To: design
Subject: portable tennis ball launcher, kick-off

Tennis clubs and coaching schools want a ball launcher that one coach can bring to the court and leave running. They own the machines, lend them out all week and mend them themselves, so a worn machine must be back on court the same day. It is a middle-priced product. We expect to build 1,500 a year.

What it must do:
- Throw ITF type 2 balls, 65.4 to 68.6 mm and 56.0 to 59.4 g, at any speed from 25 to 90 km/h, with topspin or backspin.
- Aim itself from 8 to 40 degrees upward, and reach both singles sidelines, 4.1 m off centre, at 20 m without being moved.
- Hold at least 50 balls, bear 80 if someone heaps them, and throw one every 2 to 7 s.
- Play for 4 hours away from the mains.

What it must fit:
- A club cupboard or car boot: at most 320 mm wide, 450 mm deep and 480 mm high when stowed.
- One person: at most 17 kg without balls, towed over kerbs, with a grip at least 0.8 m above the ground.
- Outdoor courts in full sun. It is put away when it rains.

What the owner needs:
- Whatever grips the ball will wear. Club staff must be able to change it with hand tools after taking off one cover.
- A hand in the ball outlet must not be pressed with more than 50 N by the aiming movement.

We are a small sheet-metal and turning shop, and an outside moulder makes our plastics. We do not weld. Each moulding tool has to earn its keep at this volume.

## Design

**Eighteen joules and a choice of spin**

At 90 km/h, 25 m/s, a 58 g ball carries 18 J, and it must be able to leave spinning either way. An air barrel can supply the energy, but gives me no control of spin. One wheel against a fixed shoe drives the ball at half its rim speed. On a 92 mm working diameter it would need 10,400 rpm, and the spin could never be reversed. So I use two counter-rotating wheels, each on its own motor, and set the spin by the difference in speed.

The wheels are 100 mm across and 50 wide, with a 4 mm hollow that centres the ball. Their centres are 138 mm apart, which leaves 46 mm in the hollow for a 67 mm ball. Wheels of 150 mm would stack 338 mm high, and there is only 295 mm between the base's floor and the hopper's. At 7,000 rpm the hollow runs at π × 0.092 × 116.7 = 33.7 m/s. After slip I expect about 100 km/h, still to be tested.

The motors cannot deliver the energy in the few milliseconds of contact, so the wheels store it: 0.0005 kg m² at 733 rad/s is about 130 J each. An 80 W motor then restores the speed between balls.

I take a squeeze of 350 N on each wheel and a recoil of 270 N, both to be measured. A turned aluminium cup sinks each motor's face into its wheel, so the load acts 5 mm from the shaft's shoulder. Squeeze and half the recoil together are 375 N, and 375 × 5 / 50 mm³ gives 37 MPa in the 8 mm shaft. The tread is natural rubber vulcanised on an aluminium core. Tapped holes in the core's web take balance screws.

**Swinging the head, not the machine**

Reaching 4.1 m aside at 20 m takes 11.6 degrees. I allow 14 each way, and 5 to 45 degrees upward. Turning the whole machine would mean moving some 18 kg with balls on its own feet. Instead the head swings inside a fixed steel box. The pan axis, tilt axis and line of throw cross in the middle of the wheel gap, so the recoil has no lever on either aiming drive.

The recoil does tip the yoke: 270 N × 0.14 m = 38 N m at the pan bearing. A crossed roller ring takes that in 15 mm of height: its static rating of about 22 kN, on a 66 mm roller circle, allows 22,000 × 0.033 = 726 N m. Its eight outer screws, on an 83 mm circle, see at most about 240 N each, in brass inserts.

The head is a 6 mm aluminium plate carrying both motors. A single PA6-GF30 moulding forms the opposite wall, the ball ramp and both wheel guards. The yoke is 3 mm S355, bent once, with a separate left arm that closes the head in.

Both axes use the same 290:1 worm gearmotor and a 20 mm crank, and the worms hold without a brake. The pan rocker is 72 mm and the tilt rocker 53, so the dead centres lie about 2 degrees beyond each range and a lost signal cannot drive the head into the frame. Taking about 4.7 kg at a 0.11 m radius, panning needs 0.057 × 2.6 = 0.15 N m to reach 30 degrees a second in 0.2 s, against 2 rated.

Tilt has the finger problem, because the rising lower guard closes on the outlet's sill. A rigid link would press with the full drive. So the link only pulls the head down, and a torsion spring raises it with 1.3 N m at 5 degrees and 0.85 at 45. At the sill that is 0.85 / 0.034 m = 25 N. If the guard meets a hand, the crank pin runs on in a slot of 2 × 20 = 40 mm, the crank's whole stroke. Half of that would be used up by anything thicker than about 28 mm, and the drive's peak of 10 N m at 0.065 m would then press with about 150 N. Pulling down against the spring takes 1.3 N m of the 4 rated.

**One ball at a time**

A disc with four 74 mm pockets turns in a well under the heap. Each pocket passes a 78 mm drop hole, where a spring-wire finger holds back the next ball. Eighty balls weigh 45 N. With friction of 0.5 at a 75 mm radius they ask for 1.7 N m, against 3 rated, and a current limit keeps the gears under 6. An aluminium funnel pans with the yoke and leads the ball to the ramp. The ramp stands at 60 degrees to the throw, so it still falls 15 degrees in the highest lob.

**Box, hopper and running gear**

The box is 1 mm DC01, powder-coated: front, right and rear from one blank, and a flat left wall screwed over two returns. That closes it without welding, and the left wall is also the service cover. Base, deck, flaps, pivot blocks, disc and housing are moulded. That is seven plastic tools, spent where ribs, bosses and curved ball paths would otherwise take many cut pieces. The base is PP-GF30. Deck and flaps are ASA, for the sun. Draft is half a degree on most walls, and the deck's and base's side holes are drilled in a jig.

Four flaps fold inward for stowing. Open, they lean on lips of the deck, and straps join their corners.

The 10 mm axle sits in 4.4 mm lugs of the base. A kerb blow of 1.4 kN a side presses 1,400 / 44 = 32 MPa on them. The bought trolley handle is raked 6 degrees, so that it draws out behind the open rear flap. Its three moving stages draw out 254 mm each. Two of 260 mm would let the grip sink below 0.8 m once the machine is tipped back by about 20 degrees, and two of 350 mm would leave the stowed grip in the way of the side flaps' straps as they fold.

Two webbing grips lift the machine. The 1 mm walls alone would give under them, so their screws go through into the deck's rim. With 17 kg on the grips each of the four screws takes about 90 N, and its insert presses the deck with 90 / (5 × 4) = 4.5 MPa.

**Power and leads**

Four hours at a mean 35 W is 140 Wh. Lead-acid would weigh about 5 kg. A 25.6 V, 6 Ah lithium iron phosphate pack holds 154 Wh in 1.25 kg, and comes out through a door in the floor. The main switch cuts every drive and brakes the wheels through resistors. Leads to the head cross the pan axis in a slack loop. On the head, the launch motors' leads are clamped beside the tilt axis, so they do not flex at the motors. Plugs are keyed, and the board comes out with the rear panel.

**Building and mending it**

The base gets its inserts, pan drive and roller ring, then the yoke. The head slides in and the left arm closes it. Funnel, shell, deck, panel and side wall follow, with a grip on each side, then axle, handle and flaps, and last the battery. To change a launch wheel, staff remove the eight screws of the side wall, two of which also hold a grip, and the wheel's lock nut. The wheel then slides out through a 102.8 mm opening in the housing, the lower one with the head raised and turned toward the open side, and the upper one with it lowered. Wheels are supplied balanced, with their treads on.

**Against the brief**

- Speed, 25 to 90 km/h: to be tested. I expect 21 to 100. Spin either way: to be tested.
- Elevation, 8 to 40 degrees: met, 5 to 45. At 45 degrees and full pan the ball clears the outlet's top edge by only about 5 mm.
- Sidelines: met, 5.0 m at 20 m.
- Capacity: met for 50, as 55 balls lie below the rim; not yet shown for 80. Eighty must be heaped, and the floor's stress and sag under their 45 N, with the deck hot from the sun, are still to be worked out before release.
- Interval: 1.8 s a pocket, slower by slowing the disc. To be tested, because under a full hopper a pocket may come round empty, and that gap doubles.
- Four hours: to be tested. A fresh pack lasts 4.4 h at the mean 35 W, but steady fast throwing takes more, and an aged pack holds less. Either can use up the spare 14 Wh, so a second pack goes with each machine.
- Stowed size: met, about 280 × 397 × 420 mm without the soft straps and grips. The grips bow out to 315 mm across.
- Mass: to be weighed. I estimate 13.1 to 15.1 kg, and at most 15.1 + 1.25 = 16.35 kg with the second pack. The guard, the stop button and a wheel brake must stay within the 0.65 kg left.
- Grip height: met with the machine standing, about 1.13 m, and until it is tipped back by 38 degrees, where 60 + 1,065 × cos 38° − 138 × sin 38° leaves 814 mm; missed beyond about 39. Kerbs: to be tested.
- Sun: to be tested. Cost: not costed. Before any mould is ordered, each of the seven, and the tread's, must be priced against what it saves at 1,500 machines a year.
- Wheel change behind one cover: met. Back on court the same day: not shown. Club staff must try it with their own tools, and the club must keep spare wheels, because a tread cannot be renewed there.
- Hand force: met at the sill, at most 25 N. Something thicker meets the guard lower, where the lever is longer: 1.3 / 0.069 = 19 N at 5 degrees. Missed above the upper guard as the head comes down, because the link then pulls with the full drive. Missed sideways too: the pan drive's peak of 6 N m at 0.11 m is 55 N, and more further in, so both aiming drives' current limits must come down, to values worked out over each crank's travel; aiming may slow.

Other weak spots remain. The outlet is open, so a hand can reach the wheels, which take seconds to stop, and there is no separate emergency stop. A warning label stands beside the outlet, but where a ball comes out a hand can get in. So the outlet needs a guard that moves with the head and closes all but the ball's way, and the machine a stop button that cuts and brakes like the main switch. The button must break the supply's 15 A, and its place must be in reach from outside the line of throw. The guard may cost aiming range only beyond 8 to 40 degrees upward and 11.6 aside. The largest ball has only about 2 mm to spare under the feed motor at the lowest aim. A full-speed throw gives the machine 1.6 N s, and it may creep back on its wheels, so these need a brake. The flaps are not for leaning on or lifting by.

The guard, the stop button, the wheel brake and the lower current limits are not in the model that follows. Release waits for the first three steps:

1. Guard the outlet, fit the stop button and the wheel brake, and set the current limits. Then try with the wheels at rest what a hand can still reach, and measure the force there.
2. Work out the hot floor's stress and sag under 80 balls, and try a full lift by the grips.
3. Weigh the machine with all its additions, and tow it over kerbs, to see whether the handle's innermost tubes, only 13 × 6 mm, stay straight and whether it is ever tipped back beyond 38 degrees. If it is, the handle must draw out further.
4. Price the second pack. This can follow, before the first delivery.

design.py (build123d, millimetres) builds the pieces and their assembly, and ends with product, the parts list, where each made piece names the folder of its shop programs. Its other words: bodies: what moves as one, the first standing still; joins: how the copies of a body hold; joints: a tree, each at 0 in the pose drawn; holds_by: the pair that keeps a setting, or hand, or load; loose: taken away before the rest moves; stops: copies that meet at the end of a range; loops: pins that close a linkage; springs: their two ends; cables: drawn only; order: each copy with the way it comes from, and how far; show: about six seconds of the product at work; comes_out: pulls right out; bends: pressed aside as the other moves; carries: the load of its use; yearly: how many are made in a year; spec: the ratings, loads, sizes and flows of such a product; drives: what moves each axis; tools: tool points with their payload. Part 1 of 4:

FILE: design.py
"""Portable tennis ball launcher. The exit slot faces -y; the floor is z = 0."""

from functools import cache
from math import acos, asin, atan2, cos, degrees, hypot, radians, sin, sqrt, tan

from build123d import *


# Shell
WIDTH, DEPTH, HEIGHT = 270, 340, 360
SHELL_T, SHELL_BEND = 1, 3
SHELL_Z = 32
TOP_Z = SHELL_Z + HEIGHT
SLOT_W, SLOT_H, SLOT_R, SLOT_X, SLOT_Z = 141, 236, 30, -36.5, 217
UPPER_ROW_Z, LOWER_ROW_Z = TOP_Z - 41, SHELL_Z + 7
END_SCREW_X, SIDE_SCREW_PITCH, ARCH_SCREW_Y = 71, 103, 85
RETURN_Y, SIDE_WALL_Y = 145, 164  # the left wall laps the shell's two returns, and comes off for service
SIDE_WALL_HOLES = [(-154, 62), (-154, 215), (154, 150), (154, 255)]
GRIP_W, GRIP_T, GRIP_RISE, GRIP_END = 25, 2, 20, 10  # webbing grips under the upper row's outer side screws, with the deck's rim behind
LABEL_SIZE, LABEL_T = (60, 60, 3), 0.2
SHELL_PLAY = 1  # round base and deck
SCREW_PAD_W, SCREW_PAD_PLAY, SCREW_PAD_RAMP, SHELL_SLOT_L = 16, 0.05, 4, 6.5  # the sheet gives to a pad at each screw, whose hole is a slot

# Holes and sheet
CLEAR_M3, CLEAR_M4, CLEAR_M5 = 3.4, 4.5, 5.5
SUNK_HEAD, INDEX_SCREW_SUNK = 2.24, 0.1  # ISO 10642: the head's diameter over the thread's
PIN_SCREW_HOLE, PIN_SCREW_HEAD = 5.1, SUNK_HEAD * 5  # for ISO 10642 M5, which centres the tilt pin
CLINCH_HOLE = {4: 5.4, 5: 6.4}
STANDOFF_HOLE = {3: 4.2, 5: 7.1}
INSERT_HOLE, INSERT_L, LONG_INSERT_L = 5, 4, 6  # the hole is the root of the insert's knurl
PILOT = {2.9: 2.3, 4.2: 3.4}  # for tapping screws in plastic
CHAMFER = 0.5  # on turned pieces
PLATE_T, BRACKET_T = 3, 1.5  # brackets are bent at an inner radius of one thickness
WALL, RIM_WALL, RIB_T, DRAFT = 3, 3.4, 2, 0.5  # mouldings

# Base and running gear
BASE_Z, BASE_INSET, BASE_RIM_Z = 10, 9, 48
FLOOR_Z = BASE_Z + WALL
RIB_Z, RIB_PITCH = 25, 8  # three ribs run into each side of the swivel's seat, along the recoil
SKID_L, SKID_W, SKID_Y, SKID_Z = 191, 29, -146.5, 2.5
FOOT_X, FOOT_Y, FOOT_D = 111, -146, 30
WHEEL_D, WHEEL_W, WHEEL_X, WHEEL_HUB_L = 120, 22, 125, 21
AXLE_Y, AXLE_Z, AXLE_D = 156, WHEEL_D / 2, 10
ARCH_R, ARCH_X = 64.5, 112
ARCH_STEP_Y, ARCH_STEP_Z = 73, 14
ARCH_CORNER_R = 4  # in the rear wall
AXLE_WASHER_X = WHEEL_X + WHEEL_HUB_L / 2 - 1.3
E_CLIP_X, GROOVE_D, GROOVE_W = AXLE_WASHER_X + 2.4, 8, 1.05  # DIN 6799 8
AXLE_L, AXLE_BORE = 280, 10.1
LUG_T, LUG_W, LUG_Z, LUG_RETURN_L = 4.4, 26, 80, 24  # the axle's lugs, and the piece of rear wall that rises behind each
DRAIN_D, FLOOR_DRAINS, SKID_DRAINS = 4, [(SLOT_X, -115), (80, -80), (80, 20), (85, 90)], [(-60, SKID_Y), (60, SKID_Y)]
LINK_ACCESS_D = 12  # the way to the pan link's screw

# Hopper
FLAP_T, FLAP_CORNER_R, FLAP_SHOULDER_R, FLAP_NECK_R = 4, 20, 18, 12
FLAP_PIN_D, FLAP_PIN_L, FLAP_PIN_CORE, FLAP_KNUCKLE_L, FLAP_PLAY = 7.2, 8.5, 3, 14, 0.5
FLAP_KNUCKLE_D, FLAP_HEEL, FLAP_HEEL_ROOM = 9.2, 4.7, 5.6  # each pin is rounded into its knuckle; the heel reaches below the hinge axis
LIP_T, LIP_ROOT_T, LIP_LAND = 2.9, 3.9, 3  # an open flap leans on a lip of the deck, whose top is its stop above its hinge
LIP_SHELF_Z, LIP_PASS = 396.3, 0.7  # the end lips step outward, so that the side flaps fold down between them
STRAP_GAP_W, STRAP_GAP_Z = 26, 395  # the folded flaps' straps hang out through the end lips
SIDE_FLAP = dict(half=168, neck=127, height=181, shoulder=25, offset=127, z=399, lean=19, stop=21, strap=154,
                 ball=(-63, 103), streak_top=131, streaks=[(-20, 77), (-9, 87), (-10, 108), (-18, 80)])
END_FLAP = dict(half=123, neck=91, height=191, shoulder=35, offset=158.5, z=388, lean=17, stop=30, strap=163,
                ball=(-57, 121), streak_top=149, streaks=[(-11, 70), (-3, 80), (-3, 100), (-11, 70)])
WINDOW_D, SEAM_W, STREAK_W, STREAK_PITCH = 87, 11, 13, 18.5
STRAP_W, STRAP_T, STRAP_BAR, STRAP_SLOT_W, STRAP_SLOT_L = 20, 1.2, 11, 5, 28
HOOK_T, HOOK_BARB, HOOK_WING_L, HOOK_BAR, HOOK_ANGLE, UNHOOKED = 1.6, 0.6, 12, 3, 35, 60
BLOCK_W, BLOCK_SCREW, BLOCK_SCREW_HOLE, BLOCK_FOOT_T, BLOCK_HOOD_R = 8, 10, 3.2, 6.5, 6.5
BLOCK_RELIEF_X, BLOCK_RELIEF_D = 6, 2.4
BLOCK_TOE, BLOCK_TOE_T = 10, 4  # the toe reaches beyond the screw, under the folded flap, and takes the block's tipping
SLEEVE, BLOCK_BORE = (7, 10, 7), 9.8  # rubber, squeezed 13% between pin and block: a flap stays put against 4 N at its edge
BALL_D, BALL_GRAMS = 67, 58  # ITF type 2

# Deck and feeder
DECK_Z, DECK_TOP_Z, DECK_RIM_T = 342, TOP_Z + 0.5, 2.5
DISC_AT, DISC_D, DISC_WALL, DISC_SKIRT = (8, 17), 220, 2.4, 12
WELL_Z, WELL_R, WELL_RIM_Z, FUNNEL_SLOPE = 308, 112.5, 369, 6
POCKETS, POCKET_D, POCKET_CIRCLE_R, DROP_D, DROP_X = 4, 74, 65, 78, -30
DROP_ANGLE = degrees(acos((DROP_X - DISC_AT[0]) / POCKET_CIRCLE_R))  # puts the drop hole over the funnel
DISC_TOP, DISC_BOTTOM, DISC_SEAT_T = 42, -12, 4  # from the hub's face; a ball stands only 9 out of its pocket
STIRRER_H = (12, 3)  # at the hub and at the rim
DISC_MAGNET_R, FEED_MOTOR_ANGLE, FEED_HALL_ANGLE = 92, -30, 10
SEPARATOR_Z, SEPARATOR_D, SEPARATOR_HALF, SEPARATOR_TRAIL = 373, 2, 5, 50  # its seats, its wire, and how far it is turned from the radius
SEPARATOR_TIP, SEPARATOR_KNEE, SEPARATOR_EYE = -8, 52, 80  # from the middle of the drop hole
SEPARATOR_RISE, SEPARATOR_RAMP, SEPARATOR_BEND_R, SEPARATOR_EYE_R, SEPARATOR_TAIL = 8, 25, 10, 3.3, 5
SEPARATOR_HOLES = [(SEPARATOR_EYE, side * (SEPARATOR_HALF + SEPARATOR_EYE_R)) for side in (-1, 1)]
FLAP_REST_Y, GUSSET_YS, GUSSET_L = 90, (60, 90, 118), 16  # gussets tie the side lips to the floor
WELL_RIB_T, WELL_RIB_H, WELL_RIB_X, WELL_RIB_Y, SPRUE_D = 2.3, 15, 12, 23.5, 5.5  # under the well's floor, along and across the gearmotor

# 5840 worm gearmotor and its hub, from the gearbox's face
GEARBOX_HOLES = [(x, y) for x in (-12, 28) for y in (-14, 14)]
GEARBOX_PILOT, SHAFT_D, SHAFT_BORE, SHAFT_FLAT = 13, 8, 8.02, 3
HUB_START, HUB_FLANGE, HUB_FACE, HUB_BOSS_D, HUB_D, HUB_SET_Z = 4, 13, 19, 20, 50, 8.5
HUB_FLAT, HUB_RECESS_D, HUB_RECESS_L = SHAFT_FLAT + 0.02, 10, 3
CRANK_R, HUB_MAGNET_R = 20, 20
MAGNET_POCKET_D, MAGNET_L = 6.1, 3
HALL_R, HALL_PITCH = 24, 18
SHOULDER_D, SHOULDER_L, LINK_BUSH_D, LINK_END_R = 6, 5, 8, 8
SENSOR_HOLES = [(8, 8), (-8, -8)]

# Launch head, from the middle of the wheel gap with the throw along -y
NIP = (SLOT_X, -58, 165)
ELEVATION, ELEVATION_RANGE, PAN_RANGE = 15, (5, 45), 14
LAUNCH_D, LAUNCH_W, LAUNCH_Z = 100, 50, 69
TREAD_HOLLOW, TREAD_LAND = 4, 3  # the hollow tread centres the ball
LAUNCH_GAP = 2 * (LAUNCH_Z + TREAD_HOLLOW) - LAUNCH_D  # 46 in the hollow and 38 at the rims squeeze a ball with 350 N
HEAD_IN, HEAD_T = 39.5, 6
HEAD_OUT = HEAD_IN + HEAD_T
MOTOR_X = 10  # each motor's face lies inside its wheel, so that the squeeze acts 5 from the shaft's shoulder
MOTOR_D, MOTOR_L, MOTOR_PILOT_D, MOTOR_HOLE_R, MOTOR_SHOULDER = 52, 80, 22, 18, 5
CUP_BORE, CUP_D, CUP_FLOOR_T, CUP_FLANGE_D, CUP_FLANGE_T, CUP_HOLE_R = 52.6, 58, 3, 76, 4, 33.5
CUP_SPIGOT_D, CUP_SPIGOT_L, CUP_SEAT_D, CUP_PILOT_D = 55.8, 3, 56, MOTOR_PILOT_D + 0.05
CUP_SEAT = MOTOR_X - HEAD_IN  # from the motor's face, as are the wheel's sizes
WHEEL_WASHER = (8.4, 16, 1.6)  # ISO 7089
CORE_D, CORE_RIM_T, CORE_WEB_T, CORE_MOUTH, CORE_CORNER = 78, 4, 10, 0.3, 1
CORE_START, CORE_WEB = MOTOR_X - LAUNCH_W / 2, MOTOR_SHOULDER + WHEEL_WASHER[2]
CORE_GROOVE_W, CORE_GROOVE_DEPTH, CORE_GROOVES = 4, 1, [MOTOR_X + k * 16 for k in (-1, 0, 1)]  # they key the tread on
BALANCE_R, BALANCE_HOLES, BALANCE_GRADE = 29, 8, 6.3  # set screws in the web take out up to 45 g mm, and leave 3: ISO 21940 G6.3 at 7000 rpm
KEY_W, KEY_L, KEY_SUNK, KEYWAY_W, KEYWAY_TO = 2, 8, 1.2, 2.04, 5.1  # DIN 6885, with a D10 keyway, so that the wheel slides off
GUARD_R, GUARD_LIP, GUARD_TAIL = LAUNCH_D / 2 + 1.5, 60, 103  # the guards' ends, in degrees from the gap
GUARD_TRIM_REACH, GUARD_TRIM_RAMP, GUARD_TRIM_HALF = 85, 10, 28  # the lower guard's corners keep off the front wall in a lob
THROAT, CHUTE_SLOPE, RAMP_L = 72, 60, 72  # a ball passes under the feed gearmotor at the lowest aim and rolls freely up to both wheels; the ramp still falls 15 degrees in the highest lob
CHUTE_R = LAUNCH_D / 2 - TREAD_HOLLOW + THROAT
HOUSING_T, HOUSING_X, HOUSING_EDGE_X, HOUSING_FLANGE, CREST_R = 3.4, HEAD_IN + WALL, 35, 14, 3.5
HOUSING_R = GUARD_R + HOUSING_T + 0.2  # the wall's edge about each wheel
COLUMN_D, PEG_D, PEG_L, PEG_HOLE = 10, 3.95, 4, 4.1
TRUNNION_D, TRUNNION_L, TRUNNION_BORE, TRUNNION_COLLAR_D, TRUNNION_BUSH = 9.8, 12, 4, 14, (10, 12)
PIN_D, PIN_COLLAR_D, PIVOT_BUSH_D, BUSH_FLANGE_T = 7.95, 14, 10, 1

# Yoke and aiming drives, from the same point
SWIVEL_Z, SWIVEL_H, SWIVEL_BORE, SWIVEL_D, SWIVEL_OUTER_R, SWIVEL_INNER_R, SWIVEL_SINK = 17.5, 15, 35, 95, 41.5, 22.5, 4.4  # crossed roller ring RU66
SWIVEL_SEAT_D = SWIVEL_D + 0.3
PAN_HUB_D, PAN_HUB_T, PAN_HUB_PILOT_D, PAN_HUB_PILOT_L, PAN_HUB_STEM_D, PAN_HUB_STEM_L = 56, 1.5, SWIVEL_BORE - 0.05, 4, 9.95, 13.5
PAN_HUB_SPIGOT_L, YOKE_PILOT = 2.5, 10
YOKE_Z = SWIVEL_Z + SWIVEL_H + PAN_HUB_T - NIP[2]
RIGHT_ARM_X, LEFT_ARM_X = 76.5, -45.5  # inner faces
RIGHT_ARM_Y, LEFT_ARM_Y, LEFT_FOOT_X = (-30, 76), (-24, 58), -75  # wide roots, for each throw's recoil
YOKE_BEND, RIGHT_TOE_H, RIGHT_SHIN_Y, LEFT_ARM_R = 6, 28, 26, 17
ARM_HOLES, ARM_SLOT_L = [(-66, -14), (-66, 48)], 7  # the slots set the head's end play
TILT_ROCKER_R, TILT_ROCKER_ANGLE, TILT_LINK_L, TILT_POST_L = 53, 35, 70, 16
TILT_GIVE, TILT_SLOT_W = 2 * CRANK_R, LINK_BUSH_D + 0.2  # the link only pulls the head down, so that a hand at the sill feels no more than the spring
SPRING_WIRE, SPRING_R, SPRING_PITCH, SPRING_COILS, SPRING_PRELOAD = 2.5, 9.5, 2.8, 8, 100  # it raises the head with 1.3 N m at 5 degrees, and 0.85 at 45: 25 N at the sill
SPRING_X, SPRING_LEG, SPRING_TAIL, SPRING_TAIL_ANGLE, SPRING_HOOK_R, SPRING_HOLE_D = HEAD_OUT + 2, 57, 33, 60, 4, 3.2
PAN_ROCKER_R, PAN_LINK_L, PAN_POST_L = 72, 128, 10
FUNNEL_POST_L, FUNNEL_HOLES = 35, [(134, 4), (134, 44)]
FUNNEL_RIGHT, FUNNEL_LEFT, FUNNEL_FRONT, FUNNEL_BACK = RIGHT_ARM_X - FUNNEL_POST_L - BRACKET_T, HOUSING_X + 2, 112, 176  # inner faces
FUNNEL_BOTTOM, FUNNEL_TOP, FUNNEL_FLARE = -35, 106, 35
FUNNEL_LIPS = {"right": (50, 156), "left": (16, 146)}  # length, and where the top edge ends at the rear
PAN_SENSOR_Z = FLOOR_Z + 1.5

# Electrics and handle
BATTERY_AT, BATTERY_SIZE, BATTERY_PLAY = (-16, 109), (144, 78, 70), 1.2  # 4 x 2 cells 32700, and 12 at the end for their board and the socket
PAD_T, PAD_SQUEEZED = 10, 7
BATTERY_SOCKET, SOCKET_DEPTH, POWER_PLUG = (65, 26), 5, (10.2, 5.2)  # XT30
DOOR_SIZE, DOOR_HOLES = (170, 89, 5), [(x, y) for x in (-79, 79) for y in (-26, 26)]
CLAMP_W, CLAMP_HALF, CLAMP_EAR_Z, CLAMP_SCREW_X = 30, 73.5, 36, 84
PANEL_X, PANEL_Z, PANEL_W, PANEL_H, PANEL_FLANGE_H = 79, 232, 50, 182, 144
PANEL_HOLES = [(PANEL_X + x, PANEL_Z + z) for x in (12, 41) for z in (-83, 83)]
CONTROL_X, ROCKER_Z, LAMP_Z, BUTTON_Z, FUSE_Z, CHARGE_FUSE_Z, JACK_Z = 106, 290, 268, 250, 228, 206, 184
BOARD_W, BOARD_H, BOARD_T, BOARD_Y, BOARD_POST_L = 75, 140, 1.6, 105.5, 8
BOARD_HOLES = [(x, y) for x in (-32.5, 32.5) for y in (-65, 0, 65)]
POWER_PLUGS = {"battery": (7, -62, 180), "lower wheel": (-27, -51, 90), "upper wheel": (-27, -34, 90)}
MOTOR_PLUGS = {"pan motor": (-29, -14, 90), "tilt motor": (-29, 12, 90), "feed motor": (-29, 26, 90)}
SENSOR_PLUGS = {"pan angle": (-29, 40, 90), "pan home": (-29, 53, 90), "tilt angle": (-19, 63, 0), "tilt home": (-6, 63, 0), "feed index": (7, 63, 0)}
PANEL_PLUG, CHARGE_PLUG, RADIO_AT = (21, 63, 0), (31.5, 12, 90), (24, 46)
HANDLE_X, HANDLE_Y, HANDLE_Z, HANDLE_STROKE = 48, 11, (-32, 252), 254  # from the foot of the bracket's slope
HANDLE_HOLES = [(x, z) for x in (-24, 24) for z in (39, 209)]
HANDLE_RAKE = 6  # the handle passes behind the open rear flap
BRACKET_W, HANDLE_BRACKET_T, BRACKET_Z, BRACKET_KNEE_Z, BRACKET_SLOPE_L = 70, 3, (58, 345), 82, 227
BRACKET_HOLES = [(x, z) for x in (-24, 24) for z in (68, 335)]  # the lower pair keeps above the axle
CLIP_BORE, CLIP_RISE = 12, 9.5
LAUNCH_LEAD_D, SENSOR_LEAD_D, P_CLIP_T, P_CLIP_W, P_CLIP_REACH = 5, 2.5, 1.5, 9, 9  # screwed clamps grip the leads on yoke and head
RIGHT_CLAMP_HOLES, FLOOR_CLAMP_HOLES, LEFT_CLAMP_HOLE = [(115, -13), (80, -73)], [(45, 51), (-28, 51)], (13, -45)
LEAD_POST_AT, LEAD_POST_L = (-22, 0), 55  # on the head plate, beside the tilt axis


def polar(r, angle, centre=(0, 0)):
    return centre[0] + r * cos(radians(angle)), centre[1] + r * sin(radians(angle))


def facing(point, z_dir, x_dir=None):
    return Plane(origin=point, x_dir=x_dir, z_dir=z_dir).location


def across(x):
    """The upright plane at x, with y and z as its own axes."""
    return Plane.YZ.offset(x)


def on_chute(r, angle):
    """A point about the upper wheel, so many degrees behind the gap."""
    return polar(r, angle - 90, (0, LAUNCH_Z))


# The housing's columns and pegs stand against its walls
WHEEL_CENTRES = [(0, LAUNCH_Z), (0, -LAUNCH_Z)]
FRONT_COLUMN = on_chute(GUARD_R + HOUSING_T + 3, -72)
COLUMNS = [(FRONT_COLUMN[0], -FRONT_COLUMN[1]), *[on_chute(CHUTE_R + HOUSING_T + 3, angle) for angle in (33, 55)], FRONT_COLUMN]
PEGS = [on_chute(CHUTE_R + HOUSING_T + 0.5, 44), on_chute(GUARD_R + HOUSING_T + 0.5, -85)]

# The rockers; each crank's dead centres lie 2 degrees beyond its axis's range
TILT_ROCKER = polar(TILT_ROCKER_R, TILT_ROCKER_ANGLE - 90)
TILT_LINK_ANGLE = TILT_ROCKER_ANGLE - sum(ELEVATION_RANGE) / 2
TILT_CRANK = polar(TILT_LINK_L, TILT_LINK_ANGLE, polar(sqrt(TILT_ROCKER_R**2 - CRANK_R**2), TILT_LINK_ANGLE - 90))
PAN_CRANK = (NIP[0] + PAN_LINK_L, NIP[1] + sqrt(PAN_ROCKER_R**2 - CRANK_R**2))
PAN_FACE_Z = NIP[2] + YOKE_Z + PLATE_T - PAN_POST_L + HUB_FACE
PAN_PLATE_Z = PAN_FACE_Z - PLATE_T
HALL_HOLES = [(x, HALL_R) for x in (-HALL_PITCH / 2, HALL_PITCH / 2)]
TILT_HALL_TURN = 90  # from the pan drive's place; the tilt link takes its hub's other hole, and the magnet passes the switch at 17 degrees
SPRING_HOOK = polar(SPRING_TAIL, SPRING_TAIL_ANGLE - 90, polar(SPRING_R, SPRING_TAIL_ANGLE))
SPRING_HOLE = polar((SPRING_WIRE - SPRING_HOLE_D) / 2, SPRING_TAIL_ANGLE, SPRING_HOOK)  # the hook bears on one side of it
PAN_PLATE_HOLES = [(-34, -20), (36, -26), (-34, 26), (36, 26)]  # the first corner is drawn in, where the yoke swings past
SWIVEL_OUTER_HOLES, SWIVEL_HOLES = ([polar(r, 22.5 + 45 * k) for k in range(8)] for r in (SWIVEL_OUTER_R, SWIVEL_INNER_R))
CUP_HOLES = [polar(CUP_HOLE_R, angle) for angle in range(0, 360, 90)]
MOTOR_HOLES = [polar(MOTOR_HOLE_R, angle) for angle in range(45, 360, 90)]
BALANCE_SEATS = [polar(BALANCE_R, (k + 0.5) * 360 / BALANCE_HOLES) for k in range(BALANCE_HOLES)]
CLAMP_HOLES = [(x, 0) for x in (-CLAMP_SCREW_X, CLAMP_SCREW_X)]

# Frames of the groups
YOKE = Pos(NIP)
HEAD = YOKE * Rot(-ELEVATION, 0, 0)
UPPER_MOTOR, LOWER_MOTOR = (HEAD * facing((MOTOR_X, 0, z), (-1, 0, 0), (0, 0, -z)) for z in (LAUNCH_Z, -LAUNCH_Z))
SWIVEL_SEAT = Pos(NIP[0], NIP[1], SWIVEL_Z)
PAN_MOTOR = facing((*PAN_CRANK, PAN_FACE_Z), (0, 0, -1), (0, 1, 0))
TILT_MOTOR = YOKE * facing((RIGHT_ARM_X + PLATE_T, *TILT_CRANK), (-1, 0, 0), (0, 1, 0))
HOME_SEATS = [PAN_MOTOR, TILT_MOTOR * Rot(0, 0, TILT_HALL_TURN)]
FEED_MOTOR = Pos(*DISC_AT, WELL_Z) * Rot(0, 0, FEED_MOTOR_ANGLE)
FEED_HALL = Pos(*polar(DISC_MAGNET_R, FEED_HALL_ANGLE, DISC_AT), WELL_Z) * Rot(0, 0, FEED_HALL_ANGLE + 90)
SEPARATOR = Pos(*polar(POCKET_CIRCLE_R, DROP_ANGLE, DISC_AT), SEPARATOR_Z) * Rot(0, 0, DROP_ANGLE - SEPARATOR_TRAIL)
BATTERY = Pos(*BATTERY_AT, BASE_Z)
BATTERY_PLUG = BATTERY * Pos(*BATTERY_SOCKET, BATTERY_SIZE[2] - SOCKET_DEPTH) * Rot(0, 0, 90)
BOARD = facing((PANEL_X + BOARD_POST_L, BOARD_Y, PANEL_Z), (1, 0, 0), (0, 1, 0))
BRACKET_KNEE = (DEPTH / 2 + 2 * HANDLE_BRACKET_T, BRACKET_KNEE_Z)
TROLLEY = Pos(0, *BRACKET_KNEE) * Rot(-HANDLE_RAKE, 0, 0) * Pos(0, -HANDLE_BRACKET_T, 0)
FLAPS = {"front": (END_FLAP, 0), "right": (SIDE_FLAP, 90), "rear": (END_FLAP, 180), "left": (SIDE_FLAP, 270)}
HINGES = {name: Rot(0, 0, turn) * Pos(0, -flap["offset"], flap["z"]) for name, (flap, turn) in FLAPS.items()}
LEANING = {name: HINGES[name] * Rot(90 + flap["lean"], 0, 0) for name, (flap, _) in FLAPS.items()}
BLOCKS = [HINGES[name] * Pos(side * (flap["neck"] + FLAP_PLAY + BLOCK_W / 2), 0, 0) for name, (flap, _) in FLAPS.items() for side in (-1, 1)]


def screw_row(z, side_ys):
    """Places on the shell's outside, z pointing out and x up."""
    ends = [facing((x, side * DEPTH / 2, z), (0, side, 0), (0, 0, 1)) for side in (-1, 1) for x in (-END_SCREW_X, END_SCREW_X)]
    return ends + [facing((x, y, z), (x, 0, 0), (0, 0, 1)) for x in (WIDTH / 2, -WIDTH / 2 - SHELL_T) for y in side_ys]


LOWER_ROW = screw_row(LOWER_ROW_Z, [ARCH_SCREW_Y])
UPPER_ROW = screw_row(UPPER_ROW_Z, [-SIDE_SCREW_PITCH, 0, SIDE_SCREW_PITCH])
GRIP_PLACES, GRIP_SCREWS = [UPPER_ROW[k] for k in (5, 8)], [UPPER_ROW[k] for k in (4, 6, 7, 9)]  # each grip bows out over the middle screw of its side


def linkage(motor, rocker_pin, length):
    """The places of a crank and of its link, which reaches to the rocker's pin."""
    pin = (motor.inverse() * rocker_pin).position
    span = hypot(pin.X, pin.Y)
    angle = degrees(atan2(pin.Y, pin.X) + acos((CRANK_R**2 + span**2 - length**2) / (2 * CRANK_R * span)))
    x, y = polar(CRANK_R, angle)
    return motor * Rot(0, 0, angle), motor * Pos(x, y, HUB_FACE) * Rot(0, 0, degrees(atan2(pin.Y - y, pin.X - x)))


PAN_POST = YOKE * facing((0, PAN_ROCKER_R, YOKE_Z + PLATE_T), (0, 0, -1))
TILT_POST = HEAD * facing((HEAD_IN, *TILT_ROCKER), (1, 0, 0))
PAN_HUB, PAN_LINK = linkage(PAN_MOTOR, PAN_POST, PAN_LINK_L)
TILT_ARM, TILT_LINK = linkage(TILT_MOTOR, TILT_POST, TILT_LINK_L)
TILT_HUB = TILT_ARM * Rot(0, 0, 180)
FEED_HUB = Pos(*DISC_AT, WELL_Z) * Rot(0, 0, DROP_ANGLE)  # between two pockets
DISC = FEED_HUB * Pos(0, 0, HUB_FACE)

LOW = (Align.CENTER, Align.CENTER, Align.MIN)
HIGH = (Align.CENTER, Align.CENTER, Align.MAX)


# ---------------------------------------------------------------- Modelling aids
def outline(*corners):
    """The face inside a band laid anticlockwise round circles (x, y, r); r = 0 is a sharp corner, r < 0 a hollow one."""
    runs = []
    for (x0, y0, r0), (x1, y1, r1) in zip(corners, corners[1:] + corners[:1]):
        way = degrees(atan2(y1 - y0, x1 - x0) + asin((r0 - r1) / hypot(x1 - x0, y1 - y0)))
        runs.append((polar(r0, way - 90, (x0, y0)), polar(r1, way - 90, (x1, y1)), polar(1, way)))
    with BuildSketch() as sketch:
        with BuildLine():
            for (start, end, way), (following, _, _) in zip(runs, runs[1:] + runs[:1]):
                Line(start, end)
                if hypot(end[0] - following[0], end[1] - following[1]) > 1e-6:
                    TangentArc(end, following, tangent=way)
        make_face()
    return sketch.sketch


def turned(*profile):
    """A solid of revolution about z from its (r, z) profile."""
    with BuildPart() as part:
        with BuildSketch(Plane.XZ):
            Polygon(*profile, align=None)
        revolve(axis=Axis.Z)
    return part.part


def drafted(width, depth, radius, z_wide, z_narrow, at=(0, 0), draft=DRAFT):
    """A block with round corners that narrows from one height to another."""
    with BuildPart() as part:
        with BuildSketch(Plane.XY.offset(z_wide)), Locations(at):
            RectangleRounded(width, depth, radius) if radius else Rectangle(width, depth)
        extrude(amount=z_narrow - z_wide, taper=draft)
    return part.part


def tray(*levels, at=(0, 0)):
    """A straight loft through rounded rectangles (width, depth, radius, z)."""
    with BuildPart() as part:
        for width, depth, radius, z in levels:
            with BuildSketch(Plane.XY.offset(z)), Locations(at):
                RectangleRounded(width, depth, radius)
        loft(ruled=True)
    return part.part


def boss(d, z_root, z_tip):
    """A drafted pillar, d across at its tip."""
    return turned((0, z_root), (d / 2 + abs(z_tip - z_root) * tan(radians(DRAFT)), z_root), (d / 2, z_tip), (0, z_tip))


def pilot(size, z_mouth, z_floor):
    """The cored hole for a tapping screw."""
    return boss(PILOT[size] - 0.1, z_mouth, z_floor)


def bend(plane, radius, thickness, start, angle, length):
    """The bend zone of a sheet: a ring sector about the plane's normal, from the angle start."""
    with BuildPart() as part:
        with BuildSketch(plane):
            with BuildLine():
                inner = CenterArc((0, 0), radius, start, angle)
                outer = CenterArc((0, 0), radius + thickness, start, angle)
                Line(inner @ 0, outer @ 0)
                Line(inner @ 1, outer @ 1)
            make_face()
        extrude(amount=length)
    return part.part


def holes(d, places):
    """A sketch of round holes."""
    with BuildSketch() as sketch, Locations(*places):
        Circle(d / 2)
    return sketch.sketch


def spots(frame, points):
    """Where points of a level frame lie in plan."""
    return [tuple((frame * Pos(point)).position)[:2] for point in points]


def gearmotor_seat(hall_turn=0):
    """Pilot and screw holes of a 5840 gearmotor, and the tapped holes of the home switch beside it."""
    with BuildSketch() as sketch:
        Circle(GEARBOX_PILOT / 2)
        add(holes(CLEAR_M4, GEARBOX_HOLES))
        add(holes(3, HALL_HOLES).rotate(Axis.Z, hall_turn))
    return sketch.sketch


# ---------------------------------------------------------------- Shell
@cache
def wheel_arch(grow=0):
    """The room of the right transport wheel, open below, outward and to the rear."""
    r, lean = ARCH_R + grow, tan(radians(DRAFT))
    step_y, step_z, far = ARCH_STEP_Y - grow, ARCH_STEP_Z + grow, 300
    front = AXLE_Y - r - (AXLE_Z - step_z) * lean - 0.1
    with BuildPart() as part:
        with BuildSketch(across(ARCH_X - 10)):
            add(outline((step_y - 3, -50, 0), (far, -50, 0), (far, AXLE_Z + r, 0), (AXLE_Y, AXLE_Z, r), (front, step_z, 0), (step_y, step_z, 0)))
        extrude(amount=far)
        split(bisect_by=Plane((ARCH_X - grow, 0, AXLE_Z), z_dir=(1, 0, -lean)))
    return part.part


def arch_cut():
    return outline((AXLE_Y - ARCH_R, 0, 0), (DEPTH, 0, 0), (DEPTH, AXLE_Z + ARCH_R, 0), (AXLE_Y, AXLE_Z, ARCH_R))


def screw_slots():
    """Level slots under the screws' heads take up the mouldings' scatter in length."""
    with BuildPart() as part:
        with BuildSketch(*[Plane(place) for place in LOWER_ROW + UPPER_ROW]):
            SlotOverall(SHELL_SLOT_L, CLEAR_M4, rotation=90)
        extrude(amount=-SHELL_T)
    return part.part


def make_shell():
    with BuildPart() as part:
        with BuildSketch(Plane.XY.offset(SHELL_Z)):
            RectangleRounded(WIDTH, DEPTH, SHELL_BEND + SHELL_T)
            RectangleRounded(WIDTH - 2 * SHELL_T, DEPTH - 2 * SHELL_T, SHELL_BEND, mode=Mode.SUBTRACT)
            with Locations((-WIDTH / 2, 0)):
                Rectangle(10, 2 * RETURN_Y, mode=Mode.SUBTRACT)
        extrude(amount=HEIGHT)
        with BuildSketch(Plane.XZ.offset(DEPTH / 2)), Locations((SLOT_X, SLOT_Z)):
            RectangleRounded(SLOT_W, SLOT_H, SLOT_R)
        extrude(amount=-SHELL_T, mode=Mode.SUBTRACT)
        for x in (ARCH_X, -WIDTH / 2):
            with BuildSketch(across(x)):
                add(arch_cut())
            extrude(amount=WIDTH / 2 - ARCH_X, mode=Mode.SUBTRACT)
        fillet(part.edges().filter_by(Axis.Y).filter_by_position(Axis.X, -ARCH_X - 0.1, ARCH_X + 0.1).filter_by_position(Axis.Z, AXLE_Z + ARCH_R - 1, AXLE_Z + ARCH_R + 1), ARCH_CORNER_R)
        with BuildSketch(Plane.XZ.offset(-DEPTH / 2)):  # rear wall
            left, right, half = PANEL_X - 2, PANEL_X + PANEL_W - 8, PANEL_FLANGE_H / 2 + 2
            add(outline((left + 2, PANEL_Z - half + 2, 2), (right - 10, PANEL_Z - half + 10, 10), (right - 10, PANEL_Z + half - 10, 10), (left + 2, PANEL_Z + half - 2, 2)))
            add(holes(CLINCH_HOLE[4], PANEL_HOLES))
            add(holes(CLINCH_HOLE[5], BRACKET_HOLES))
        extrude(amount=SHELL_T, mode=Mode.SUBTRACT)
        with BuildSketch(across(-WIDTH / 2)):  # returns
            add(holes(CLINCH_HOLE[4], SIDE_WALL_HOLES))
        extrude(amount=SHELL_T, mode=Mode.SUBTRACT)
        add(screw_slots(), mode=Mode.SUBTRACT)
    return part.part


def make_side_wall():
    """The way to the wheels and the leads."""
    with BuildPart() as part:
        with BuildSketch(across(-WIDTH / 2)):
            with Locations((0, SHELL_Z + HEIGHT / 2)):
                RectangleRounded(2 * SIDE_WALL_Y, HEIGHT, 3)
            add(arch_cut(), mode=Mode.SUBTRACT)
            with Locations(*SIDE_WALL_HOLES):
                SlotOverall(SHELL_SLOT_L, CLEAR_M4, mode=Mode.SUBTRACT)
        extrude(amount=-SHELL_T)
        add(screw_slots(), mode=Mode.SUBTRACT)
    return part.part


# ---------------------------------------------------------------- Base
LINER_W, LINER_D, LINER_R = WIDTH - 2 * (SHELL_T + SHELL_PLAY), DEPTH - 2 * (SHELL_T + SHELL_PLAY), 6
PAN_PLATE_SEATS = [Pos(*spot, PAN_PLATE_Z) for spot in spots(PAN_MOTOR, PAN_PLATE_HOLES)]
SWIVEL_PADS = spots(SWIVEL_SEAT, SWIVEL_OUTER_HOLES)
DOOR_SEATS = [facing((*spot, BASE_Z), (0, 0, -1)) for spot in spots(BATTERY, DOOR_HOLES)]


def wheel_arches(grow=0):
    return [wheel_arch(grow), wheel_arch(grow).mirror(Plane.YZ)]


def battery_bay(grow, z_wide, z_narrow):
    room = 2 * (BATTERY_PLAY + grow)
    return drafted(BATTERY_SIZE[0] + room, BATTERY_SIZE[1] + room, 2 + grow, z_wide, z_narrow, BATTERY_AT)


def pad_depth(root):
    """How far a pad lies under the shell's outside at its screw, so far from the parting."""
    return SHELL_T + SCREW_PAD_PLAY + abs(root) * tan(radians(DRAFT))


def screw_pads(row, root, tip):
    """A flat pad behind each screw of a row, from the parting at root to a lead-in at tip, both measured up from the screw."""
    face, back, onward = -pad_depth(0), -SHELL_T - SHELL_PLAY - 2, 1 if tip > root else -1
    with BuildPart() as pad:
        with BuildSketch(across(root)), Locations((0, face)):
            Rectangle(SCREW_PAD_W, face - back, align=(Align.CENTER, Align.MAX))
        extrude(amount=tip - root, taper=DRAFT)
        split(bisect_by=Plane((tip, 0, back + 0.5), z_dir=(onward * (back - face), 0, -SCREW_PAD_RAMP)))
    return [pad.part.moved(place) for place in row]


def axle_lugs():
    """A thick seat for the axle in each arch's wall, between a rib in front and the raised rear wall."""
    rear, front = LINER_D / 2 - RIM_WALL, AXLE_Y - LUG_W / 2
    with BuildPart() as wall:
        with BuildSketch(Plane.XZ.offset(RIM_WALL - rear)):
            foot = ARCH_X - LUG_RETURN_L - (LUG_Z - BASE_RIM_Z)
            Polygon((foot, BASE_Z), (ARCH_X, BASE_Z), (ARCH_X, LUG_Z), (ARCH_X - LUG_RETURN_L, LUG_Z), (foot, BASE_RIM_Z - 1), align=None)
        extrude(amount=-3 * RIM_WALL)
        split(bisect_by=Plane((0, rear - 0.3, SHELL_Z), z_dir=(0, 1, -tan(radians(DRAFT)))))
    with BuildPart() as lug:
        add(wall.part)
        add(drafted(2 * LUG_T + 0.8, 2 * LUG_W, 0, BASE_Z, LUG_Z, (ARCH_X, front + LUG_W)))
        add(drafted(LUG_W, WALL + 0.6, 0, BASE_Z, LUG_Z, (ARCH_X, front)))
    return [lug.part, lug.part.mirror(Plane.YZ)]


def base_room():
    """The hollow of the base, round its ribs, pads and bosses."""
    inner_w, inner_d = LINER_W - 2 * RIM_WALL, LINER_D - 2 * RIM_WALL
    side = SWIVEL_OUTER_HOLES[0][0]
    rib_xs = [-110, 36] + [NIP[0] + way * (side - k * RIB_PITCH) for way in (-1, 1) for k in (-0.25, 0.75, 1.75)]
    rib_ys = [-124, NIP[1] - side, NIP[1] + side, PAN_CRANK[1] + PAN_PLATE_HOLES[-1][0]]
    with BuildPart() as ribs:
        for y in rib_ys:
            add(drafted(WIDTH, RIB_T, 0, BASE_Z, RIB_Z, (0, y)))
        for x in rib_xs:
            add(drafted(RIB_T, BATTERY_AT[1] - rib_ys[0], 0, BASE_Z, RIB_Z, (x, (BATTERY_AT[1] + rib_ys[0]) / 2)))
        add(battery_bay(RIB_T, BASE_Z, RIB_Z + 4))
        add(battery_bay(0, RIB_Z + 5, BASE_Z - 1), mode=Mode.SUBTRACT)
        with Locations(NIP[:2]):  # the wall that centres the swivel, with a lead-in
            r = SWIVEL_SEAT_D / 2
            add(boss(SWIVEL_SEAT_D + 2 * WALL, BASE_Z, RIB_Z))
            add(turned((0, BASE_Z - 1), (r - 0.1, BASE_Z - 1), (r, RIB_Z - 3), (r + 1, RIB_Z), (0, RIB_Z)), mode=Mode.SUBTRACT)
        for x, width, depth in ((0, 150, 38), (rib_xs[1], 12, 54)):  # under the pan link, which swings wider near its crank
            add(drafted(width, depth, 0, RIB_Z + 1, RIB_Z - 4, (x, PAN_CRANK[1] + 2), 20), mode=Mode.SUBTRACT)
        add(drafted(61, 30, 0, RIB_Z + 1, FLOOR_Z + 2, (NIP[0], NIP[1] + PAN_ROCKER_R - 3), 20), mode=Mode.SUBTRACT)  # under its screw's head
        add(drafted(60, 8, 0, RIB_Z + 1, BASE_Z - 1, (20, NIP[1]), 5), mode=Mode.SUBTRACT)  # way of the pan sensor's lead
    with BuildPart() as room:
        add(tray((WIDTH - 2 * BASE_INSET - 4, DEPTH - 2 * BASE_INSET - 4, 6, FLOOR_Z), (inner_w, inner_d, 2.5, SHELL_Z - 2),
                 (inner_w + 0.4, inner_d + 0.4, 2.5, BASE_RIM_Z + 1)))
        add(tray((SKID_L - 7, SKID_W - 10, 1.5, SKID_Z + WALL), (SKID_L - 6, SKID_W - 6, 1.5, FLOOR_Z + 1), at=(0, SKID_Y)))
        with Locations((0, 0, BASE_RIM_Z)):
            Box(2 * WIDTH, 2 * DEPTH, 100, align=LOW)
        add([ribs.part, *wheel_arches(WALL), *axle_lugs()], mode=Mode.SUBTRACT)
        for d, top, places in [(12.6, SWIVEL_Z, SWIVEL_PADS), (10, PAN_PLATE_Z, spots(PAN_MOTOR, PAN_PLATE_HOLES)), (10, BASE_Z + 9, spots(BATTERY, DOOR_HOLES)),
                               (8.5, CLAMP_EAR_Z, spots(BATTERY, CLAMP_HOLES)), (8.5, 25.5, [(-FOOT_X, FOOT_Y), (FOOT_X, FOOT_Y)]),
                               (6.5, PAN_SENSOR_Z, spots(YOKE, SENSOR_HOLES))]:
            with Locations(*places):
                add(boss(d, BASE_Z, top), mode=Mode.SUBTRACT)
    return room.part


def base_through_holes():
    with BuildPart() as part:
        add(battery_bay(0, RIB_Z + 5, BASE_Z))
        split(bisect_by=Plane.XY.offset(FLOOR_Z), keep=Keep.BOTTOM)
        for d, z, places in [(LINK_ACCESS_D, BASE_Z, spots(YOKE, [(0, PAN_ROCKER_R)])), (DRAIN_D, BASE_Z, FLOOR_DRAINS + spots(YOKE, [(0, -SWIVEL_INNER_R)])), (DRAIN_D, SKID_Z, SKID_DRAINS)]:
            with Locations(*[(*place, z) for place in places]):
                Cylinder(d / 2, WALL, align=LOW)
    return part.part


def make_base(drilled=True):
    with BuildPart() as part:
        add(tray((WIDTH - 2 * BASE_INSET, DEPTH - 2 * BASE_INSET, 9, BASE_Z), (WIDTH, DEPTH, SHELL_BEND + SHELL_T, SHELL_Z)))
        add(drafted(LINER_W, LINER_D, LINER_R, SHELL_Z, AXLE_Z + ARCH_R + 2 * WALL))
        add(screw_pads(LOWER_ROW, SHELL_Z - LOWER_ROW_Z, BASE_RIM_Z - LOWER_ROW_Z))
        add(tray((SKID_L - 1, SKID_W - 5, 3, SKID_Z), (SKID_L, SKID_W - 0.4, 3, BASE_Z + 0.5), at=(0, SKID_Y)))
        with Locations(*spots(YOKE, SENSOR_HOLES)):
            add(boss(6.5, FLOOR_Z - 1, 4))
        with Locations(*SWIVEL_PADS):
            add(boss(8, FLOOR_Z - 1, BASE_Z - 1.5))
        add([base_room(), *wheel_arches(), base_through_holes()], mode=Mode.SUBTRACT)
        with Locations(*[(*pad, SWIVEL_Z) for pad in SWIVEL_PADS]):  # inserts' seats and pilot holes
            Cylinder(INSERT_HOLE / 2, LONG_INSERT_L + 0.5, align=HIGH, mode=Mode.SUBTRACT)
        with Locations(NIP[:2]), PolarLocations(SWIVEL_SEAT_D / 2 + 0.4, len(SWIVEL_PADS), 180 / len(SWIVEL_PADS)):  # the pads are cored where they meet the wall
            add(boss(2.4, BASE_Z - 1, SWIVEL_Z - WALL), mode=Mode.SUBTRACT)
        with Locations(*spots(BATTERY, CLAMP_HOLES)):
            add([pilot(4.2, CLAMP_EAR_Z, CLAMP_EAR_Z - 15.5), boss(4, BASE_Z - 1, CLAMP_EAR_Z - 17.5)], mode=Mode.SUBTRACT)
        with Locations(*spots(PAN_MOTOR, PAN_PLATE_HOLES)):
            add(boss(4.5, BASE_Z - 1, PAN_PLATE_Z - 9), mode=Mode.SUBTRACT)
        with Locations(*PAN_PLATE_SEATS, *DOOR_SEATS):  # an insert's seat, and room for the thread behind it
            Cylinder(INSERT_HOLE / 2, INSERT_L + 0.5, align=HIGH, mode=Mode.SUBTRACT)
            add(boss(CLEAR_M4, 0, -6.5), mode=Mode.SUBTRACT)
        with Locations((-FOOT_X, FOOT_Y), (FOOT_X, FOOT_Y)):
            add(pilot(4.2, BASE_Z, BASE_Z + 13), mode=Mode.SUBTRACT)
        with Locations(*spots(YOKE, SENSOR_HOLES)):
            add(pilot(2.9, PAN_SENSOR_Z, PAN_SENSOR_Z - 8.6), mode=Mode.SUBTRACT)
        if drilled:
            with Locations(*LOWER_ROW):
                Cylinder(INSERT_HOLE / 2, 8, align=HIGH, mode=Mode.SUBTRACT)
            with Locations(facing((0, AXLE_Y, AXLE_Z), (1, 0, 0))):
                Cylinder(AXLE_BORE / 2, WIDTH, mode=Mode.SUBTRACT)
    return part.part


def make_axle():
    half, r, groove = AXLE_L / 2, AXLE_D / 2, GROOVE_D / 2
    end = [(r, E_CLIP_X), (groove, E_CLIP_X), (groove, E_CLIP_X + GROOVE_W), (r, E_CLIP_X + GROOVE_W), (r, half - CHAMFER), (r - CHAMFER, half), (0, half)]
    return turned(*[(x, -z) for x, z in reversed(end)], *end)


# ---------------------------------------------------------------- Deck and feeder
def well(grow, far_z):
    """What lies above the hopper's floor (grow = 0, far_z high) or below its underside (grow = WALL, far_z low)."""
    r, far = WELL_R + grow, 300
    rim_r, rim_z = r + 1, WELL_RIM_Z - grow * 0.88
    floor = WELL_Z + WALL - grow
    return turned((0, floor), (r - 2 - grow / 2, floor), (r, floor + 2 + grow / 2), (rim_r, rim_z), (far, rim_z + (far - rim_r) * tan(radians(FUNNEL_SLOPE))), (far, far_z), (0, far_z))


INDEX_SCREWS = [FEED_HALL * Pos(x, 0) for x, _ in HALL_HOLES]
SPRUE = FEED_MOTOR * Pos(-WELL_RIB_X, -WELL_RIB_Y, -WELL_RIB_H)


def deck_through_holes():
    with BuildPart() as part:
        with BuildSketch(Plane.XY.offset(WELL_Z)):
            add(holes(DROP_D, [polar(POCKET_CIRCLE_R, DROP_ANGLE, DISC_AT)]))
            add(holes(GEARBOX_PILOT, [DISC_AT]))
            add(holes(CLEAR_M4, spots(FEED_MOTOR, GEARBOX_HOLES)))
        extrude(amount=WALL)
        with Locations(*INDEX_SCREWS):  # their heads lie under the floor's face, clear of the disc
            r, head = CLEAR_M3 / 2, SUNK_HEAD * 3 / 2 + INDEX_SCREW_SUNK
            add(turned((0, 0), (r, 0), (r, WALL - head + r), (head, WALL), (0, WALL)))
    return part.part


SET_SCREW_ACCESS = FEED_HUB * facing((0, -WELL_R - 2 * WALL, HUB_SET_Z), (0, -1, 0))
SET_SCREW_ACCESS_D = 6


def flap_stop(sizes):
    """How far from the middle an open flap leans on the deck, and how high."""
    lean = radians(sizes["lean"])
    return sizes["offset"] + sizes["stop"] * tan(lean) + FLAP_T / 2 / cos(lean), sizes["z"] + sizes["stop"]


def lip_span(sizes):
    """The room between a lip's two drafted ends."""
    return drafted(2 * sizes["neck"] + 0.6, 2 * DEPTH, 0, WELL_RIM_Z - 2, flap_stop(sizes)[1] + 1, draft=1)


def lip_outside(sizes, edge):
    """A lip's outer face, from the shell's edge up."""
    stop, top = flap_stop(sizes)
    if sizes is SIDE_FLAP:
        return [(edge + SHELL_T / 2, TOP_Z), (stop + LIP_T, top)]
    step = stop + LIP_T - 0.3 - edge
    return [(edge, TOP_Z), (edge + step, TOP_Z + step), (stop + LIP_T, top)]

def lip(sizes, edge):
    """The deck's wall along the neck of a flap in front: it rests on the shell's edge, and rises round the flap's heel to its stop."""
    stop, top = flap_stop(sizes)
    hinge, z, liner = sizes["offset"], sizes["z"], edge - SHELL_T - SHELL_PLAY
    room, root, floor = hinge + FLAP_HEEL_ROOM, liner - LIP_ROOT_T, WELL_RIM_Z - 1
    inside = [(SIDE_FLAP["half"] + LIP_PASS, LIP_SHELF_Z), (room + 0.1, LIP_SHELF_Z - 2.3)] if sizes is END_FLAP else [(room, z + 1)]
    section = [*lip_outside(sizes, edge), (stop, top), (stop - LIP_LAND * tan(radians(sizes["lean"])), top - LIP_LAND),
               *inside, (room - 0.1, z - 2.3), (root, z - FLAP_HEEL_ROOM), (root - 0.25, floor), (liner - 1, floor), (liner - 1, TOP_Z)]
    with BuildPart() as part:
        with BuildSketch(Plane.YZ):
            Polygon(*[(-y, height) for y, height in section], align=None)
        extrude(amount=sizes["neck"] + 1, both=True)
        add(lip_span(sizes), mode=Mode.INTERSECT)
    return part.part


def strap_gaps():
    top = flap_stop(END_FLAP)[1] + 1
    return [drafted(STRAP_GAP_W, 2 * DEPTH, 0, top, STRAP_GAP_Z, (side * (SIDE_FLAP["strap"] - SIDE_FLAP["offset"]), 0), 1) for side in (-1, 1)]


def gusset():
    """At the right lip; it keeps under the side flap's heel, and beside the folded end flaps."""
    wall, top, floor = LINER_W / 2 - LIP_ROOT_T + 0.5, SIDE_FLAP["z"] - FLAP_HEEL_ROOM - 0.4, WELL_RIM_Z - 1
    with BuildPart() as part:
        with BuildSketch(Plane.XZ):
            Polygon((wall, floor), (wall, top), (wall - 0.8, top), (END_FLAP["half"] + 0.8, END_FLAP["z"] - FLAP_T / 2 - 0.5), (wall - GUSSET_L + 1, floor), align=None)
        extrude(amount=RIB_T, both=True)
        add(drafted(2 * WIDTH, WALL + 0.1, 0, DECK_Z, top + 1), mode=Mode.INTERSECT)
    return part.part


def pad_reliefs():
    """Behind each screw's pad the wall is set back, which keeps it even."""
    with BuildPart() as relief:
        with BuildSketch(across(TOP_Z + 8 - UPPER_ROW_Z)), Locations((0, 0.3 - pad_depth(0) - LIP_ROOT_T)):
            Rectangle(SCREW_PAD_W - 2, LIP_ROOT_T, align=(Align.CENTER, Align.MAX))
        extrude(amount=DECK_Z - TOP_Z, taper=DRAFT)
    return [relief.part.moved(place) for place in UPPER_ROW]


def lips():
    with BuildPart() as part:
        with PolarLocations(0, 2):
            add([lip(END_FLAP, DEPTH / 2), lip(SIDE_FLAP, WIDTH / 2).rotate(Axis.Z, 90)])
            with Locations(*[(0, side * y) for y in GUSSET_YS for side in (-1, 1)]):
                add(gusset())
        add(pad_reliefs() + strap_gaps(), mode=Mode.SUBTRACT)
    return part.part


def well_ribs():
    """They carry the gearmotor's seat to the well's wall, so that the disc keeps its distance from the floor."""
    reach = 2 * WELL_R
    with BuildPart() as part:
        for side in (-1, 1):
            add(drafted(2 * reach, WELL_RIB_T, 0, 1, -WELL_RIB_H, (0, side * WELL_RIB_Y)))
            for x in (-WELL_RIB_X, WELL_RIB_X):
                add(drafted(WELL_RIB_T, reach, 0, 1, -WELL_RIB_H, (x, side * (WELL_RIB_Y + reach / 2))))
        add(turned((0, 1), (WELL_R - 3, 1), (WELL_R - 3, 0), (WELL_R - 3 - WELL_RIB_H, -WELL_RIB_H), (0, -WELL_RIB_H)), mode=Mode.INTERSECT)
        with Locations(polar(POCKET_CIRCLE_R, DROP_ANGLE - FEED_MOTOR_ANGLE)):
            add(boss(DROP_D + 6, -WELL_RIB_H - 1, 2), mode=Mode.SUBTRACT)
        with Locations((-WELL_RIB_X, -WELL_RIB_Y)):
            add(boss(SPRUE_D, 1, -WELL_RIB_H))
    return part.part.moved(FEED_MOTOR)


def make_deck(drilled=True):
    """The hopper's floor."""
    seat_z = -BLOCK_HOOD_R
    inner_w, inner_d = LINER_W - 2 * DECK_RIM_T, LINER_D - 2 * DECK_RIM_T
    with BuildPart() as above:
        add([drafted(inner_w, inner_d, 3.5, DECK_TOP_Z, WELL_Z), *pad_reliefs()])
        with Locations(DISC_AT):
            add(well(0, TOP_Z + 20), mode=Mode.INTERSECT)
        with Locations(*BLOCKS):  # seats of the pivot blocks
            add(boss(7, -50, seat_z).moved(Pos(0, BLOCK_SCREW)), mode=Mode.SUBTRACT)
            add(drafted(WALL + 0.9, 2 * (BLOCK_SCREW + BLOCK_TOE), 0, -50, seat_z), mode=Mode.SUBTRACT)
        for x in (-1, 1):  # rests of the folded end flaps
            for y in (-1, 1):
                add(drafted(30, RIB_T + 0.5, 0, DECK_Z, END_FLAP["z"] - FLAP_T / 2, (x * (LINER_W / 2 - 3), y * FLAP_REST_Y)), mode=Mode.SUBTRACT)
        with Locations(*spots(SEPARATOR, SEPARATOR_HOLES)):
            add(boss(9.5, DECK_Z, SEPARATOR_Z), mode=Mode.SUBTRACT)
    with BuildPart() as below:
        under_w = LINER_W - 2 * RIM_WALL - 0.4
        add(drafted(under_w, LINER_D - 2 * RIM_WALL - 0.4, 2.5, DECK_Z, TOP_Z))
        with Locations((-under_w / 2, 0)), GridLocations(0, SIDE_SCREW_PITCH, 1, 3):  # the left pads reach further out, and are cored as much deeper
            add(drafted(2 * SHELL_T, SCREW_PAD_W - 2, 0, DECK_Z, TOP_Z))
        with Locations((0, 0, DECK_Z)):
            Box(2 * WIDTH, 2 * DEPTH, 60, align=HIGH)
        with Locations(DISC_AT):
            add(well(WALL, WELL_Z - 20), mode=Mode.INTERSECT)
    with BuildPart() as part:
        add([drafted(LINER_W, LINER_D, LINER_R, TOP_Z, z) for z in (DECK_Z, DECK_TOP_Z)])
        add(screw_pads(UPPER_ROW, TOP_Z - UPPER_ROW_Z, DECK_Z - UPPER_ROW_Z))
        with Locations((*DISC_AT, WELL_Z)):
            Cylinder(WELL_R + 2 * WALL, DECK_Z - WELL_Z, align=LOW)
        add(above.part, mode=Mode.SUBTRACT)
        add(lips())
        add([below.part, deck_through_holes()], mode=Mode.SUBTRACT)
        add(well_ribs())
        for block in BLOCKS:  # the low seats go on below the floor, the high ones are cored from there
            with Locations(block * Pos(0, BLOCK_SCREW, seat_z)):
                if block.position.Z < TOP_Z:
                    add(boss(6, -2, -12.5))
                else:
                    add(boss(3.2, -40, -12.5), mode=Mode.SUBTRACT)
                add(pilot(2.9, 0, -10.5), mode=Mode.SUBTRACT)
        with Locations(*[SEPARATOR * Pos(hole) for hole in SEPARATOR_HOLES]):
            add(boss(8, -2, -10))
            add(pilot(4.2, 0, -8.5), mode=Mode.SUBTRACT)
        if drilled:
            with Locations(*UPPER_ROW):
                Cylinder(INSERT_HOLE / 2, 8, align=HIGH, mode=Mode.SUBTRACT)
            with Locations(SET_SCREW_ACCESS):
                Cylinder(SET_SCREW_ACCESS_D / 2, 10, align=HIGH, mode=Mode.SUBTRACT)
    return part.part


DISC_SCREWS = [(-CRANK_R, 0), (CRANK_R, 0)]
DISC_MAGNETS = [polar(DISC_MAGNET_R, k * 360 / POCKETS) for k in range(POCKETS)]


def disc_through_holes():
    r = POCKET_D / 2
    with BuildPart() as part:
        with PolarLocations(POCKET_CIRCLE_R, POCKETS, 180 / POCKETS):
            add(turned((0, DISC_BOTTOM), (r, DISC_BOTTOM), (r + 0.5, DISC_TOP - 5), (r + 3, DISC_TOP), (0, DISC_TOP)))
        with Locations(*DISC_SCREWS):
            add([boss(CLEAR_M5, DISC_SEAT_T, 0), boss(11, DISC_TOP, DISC_SEAT_T)])
    return part.part


def make_feed_disc():
    """Four deep pockets with low stirring ribs between them."""
    r, under, tube, hem = DISC_D / 2, DISC_TOP - DISC_WALL, POCKET_D / 2 + DISC_WALL, DISC_TOP - DISC_SKIRT
    with BuildPart() as ribs:
        with PolarLocations(67, POCKETS):
            add(drafted(78, DISC_WALL, 0, under + 1, DISC_TOP + 20))
        add(turned((0, under), (r, under), (r, DISC_TOP + STIRRER_H[1]), (35, DISC_TOP + STIRRER_H[0]), (28, DISC_TOP + 6), (0, DISC_TOP + 6)), mode=Mode.INTERSECT)
    with BuildPart() as part:
        add(turned((0, under), (r - DISC_WALL - 0.1, under), (r - DISC_WALL, hem), (r, hem), (r - 0.1, DISC_TOP - 1.2), (r - 1.3, DISC_TOP), (0, DISC_TOP)))
        with PolarLocations(POCKET_CIRCLE_R, POCKETS, 180 / POCKETS):
            add(turned((0, DISC_BOTTOM), (tube - 0.2, DISC_BOTTOM), (tube + 0.3, DISC_TOP - 6), (tube + 1.9, under + 0.5), (0, under + 0.5)))
        with Locations(*DISC_SCREWS):
            add(boss(15, under + 1, 0))
        with Locations(*DISC_MAGNETS):
            add(boss(9, under + 1, DISC_BOTTOM))
            add(turned((0, DISC_BOTTOM), (MAGNET_POCKET_D / 2, DISC_BOTTOM), (MAGNET_POCKET_D / 2, DISC_BOTTOM + MAGNET_L), (2.7, DISC_BOTTOM + MAGNET_L), (2.2, under), (0, under)), mode=Mode.SUBTRACT)
        spigot = HUB_RECESS_D / 2 - 0.1
        add(turned((0, -2.5), (spigot - 0.4, -2.5), (spigot, -2), (spigot, 0), (spigot + 0.6, 0), (spigot + 1, under + 1), (0, under + 1)))  # in the hub's recess
        add(boss(6, DISC_TOP, -0.5), mode=Mode.SUBTRACT)
        add(ribs.part)
        add(disc_through_holes(), mode=Mode.SUBTRACT)
    return part.part


def make_separator():
    """A trailing finger of spring wire over the drop hole, which keeps the next ball out of the emptying pocket."""
    r, half, low, high = SEPARATOR_EYE_R, SEPARATOR_HALF, SEPARATOR_D / 2, SEPARATOR_D / 2 + SEPARATOR_RISE
    foot = SEPARATOR_KNEE + SEPARATOR_RISE / tan(radians(SEPARATOR_RAMP))
    with BuildPart() as part:
        with BuildLine() as path:
            ThreePointArc((SEPARATOR_TIP, -half, high), (SEPARATOR_TIP - half, 0, high), (SEPARATOR_TIP, half, high))
            for side, (x, y) in zip((-1, 1), SEPARATOR_HOLES):  # the legs, each with its eye
                FilletPolyline(*[(along, side * half, z) for along, z in ((SEPARATOR_TIP, high), (SEPARATOR_KNEE, high), (foot, low), (x, low))], radius=SEPARATOR_BEND_R)
                eye = ThreePointArc((x, side * half, low), (x + r, y, low), (x, y + side * r, low))
                Line(eye @ 1, eye @ 1 - (SEPARATOR_TAIL, 0, 0))
        with BuildSketch(Plane(path.wire() @ 0, z_dir=path.wire() % 0)):
            Circle(SEPARATOR_D / 2)
        sweep(path=path.wire())
    return part.part


def hub_bore():
    """The section of the gearmotors' shaft, with its flat."""
    with BuildSketch() as sketch:
        Circle(SHAFT_BORE / 2)
        with Locations((0, -HUB_FLAT)):
            Rectangle(SHAFT_D, SHAFT_D, align=(Align.CENTER, Align.MAX), mode=Mode.SUBTRACT)
    return sketch.sketch
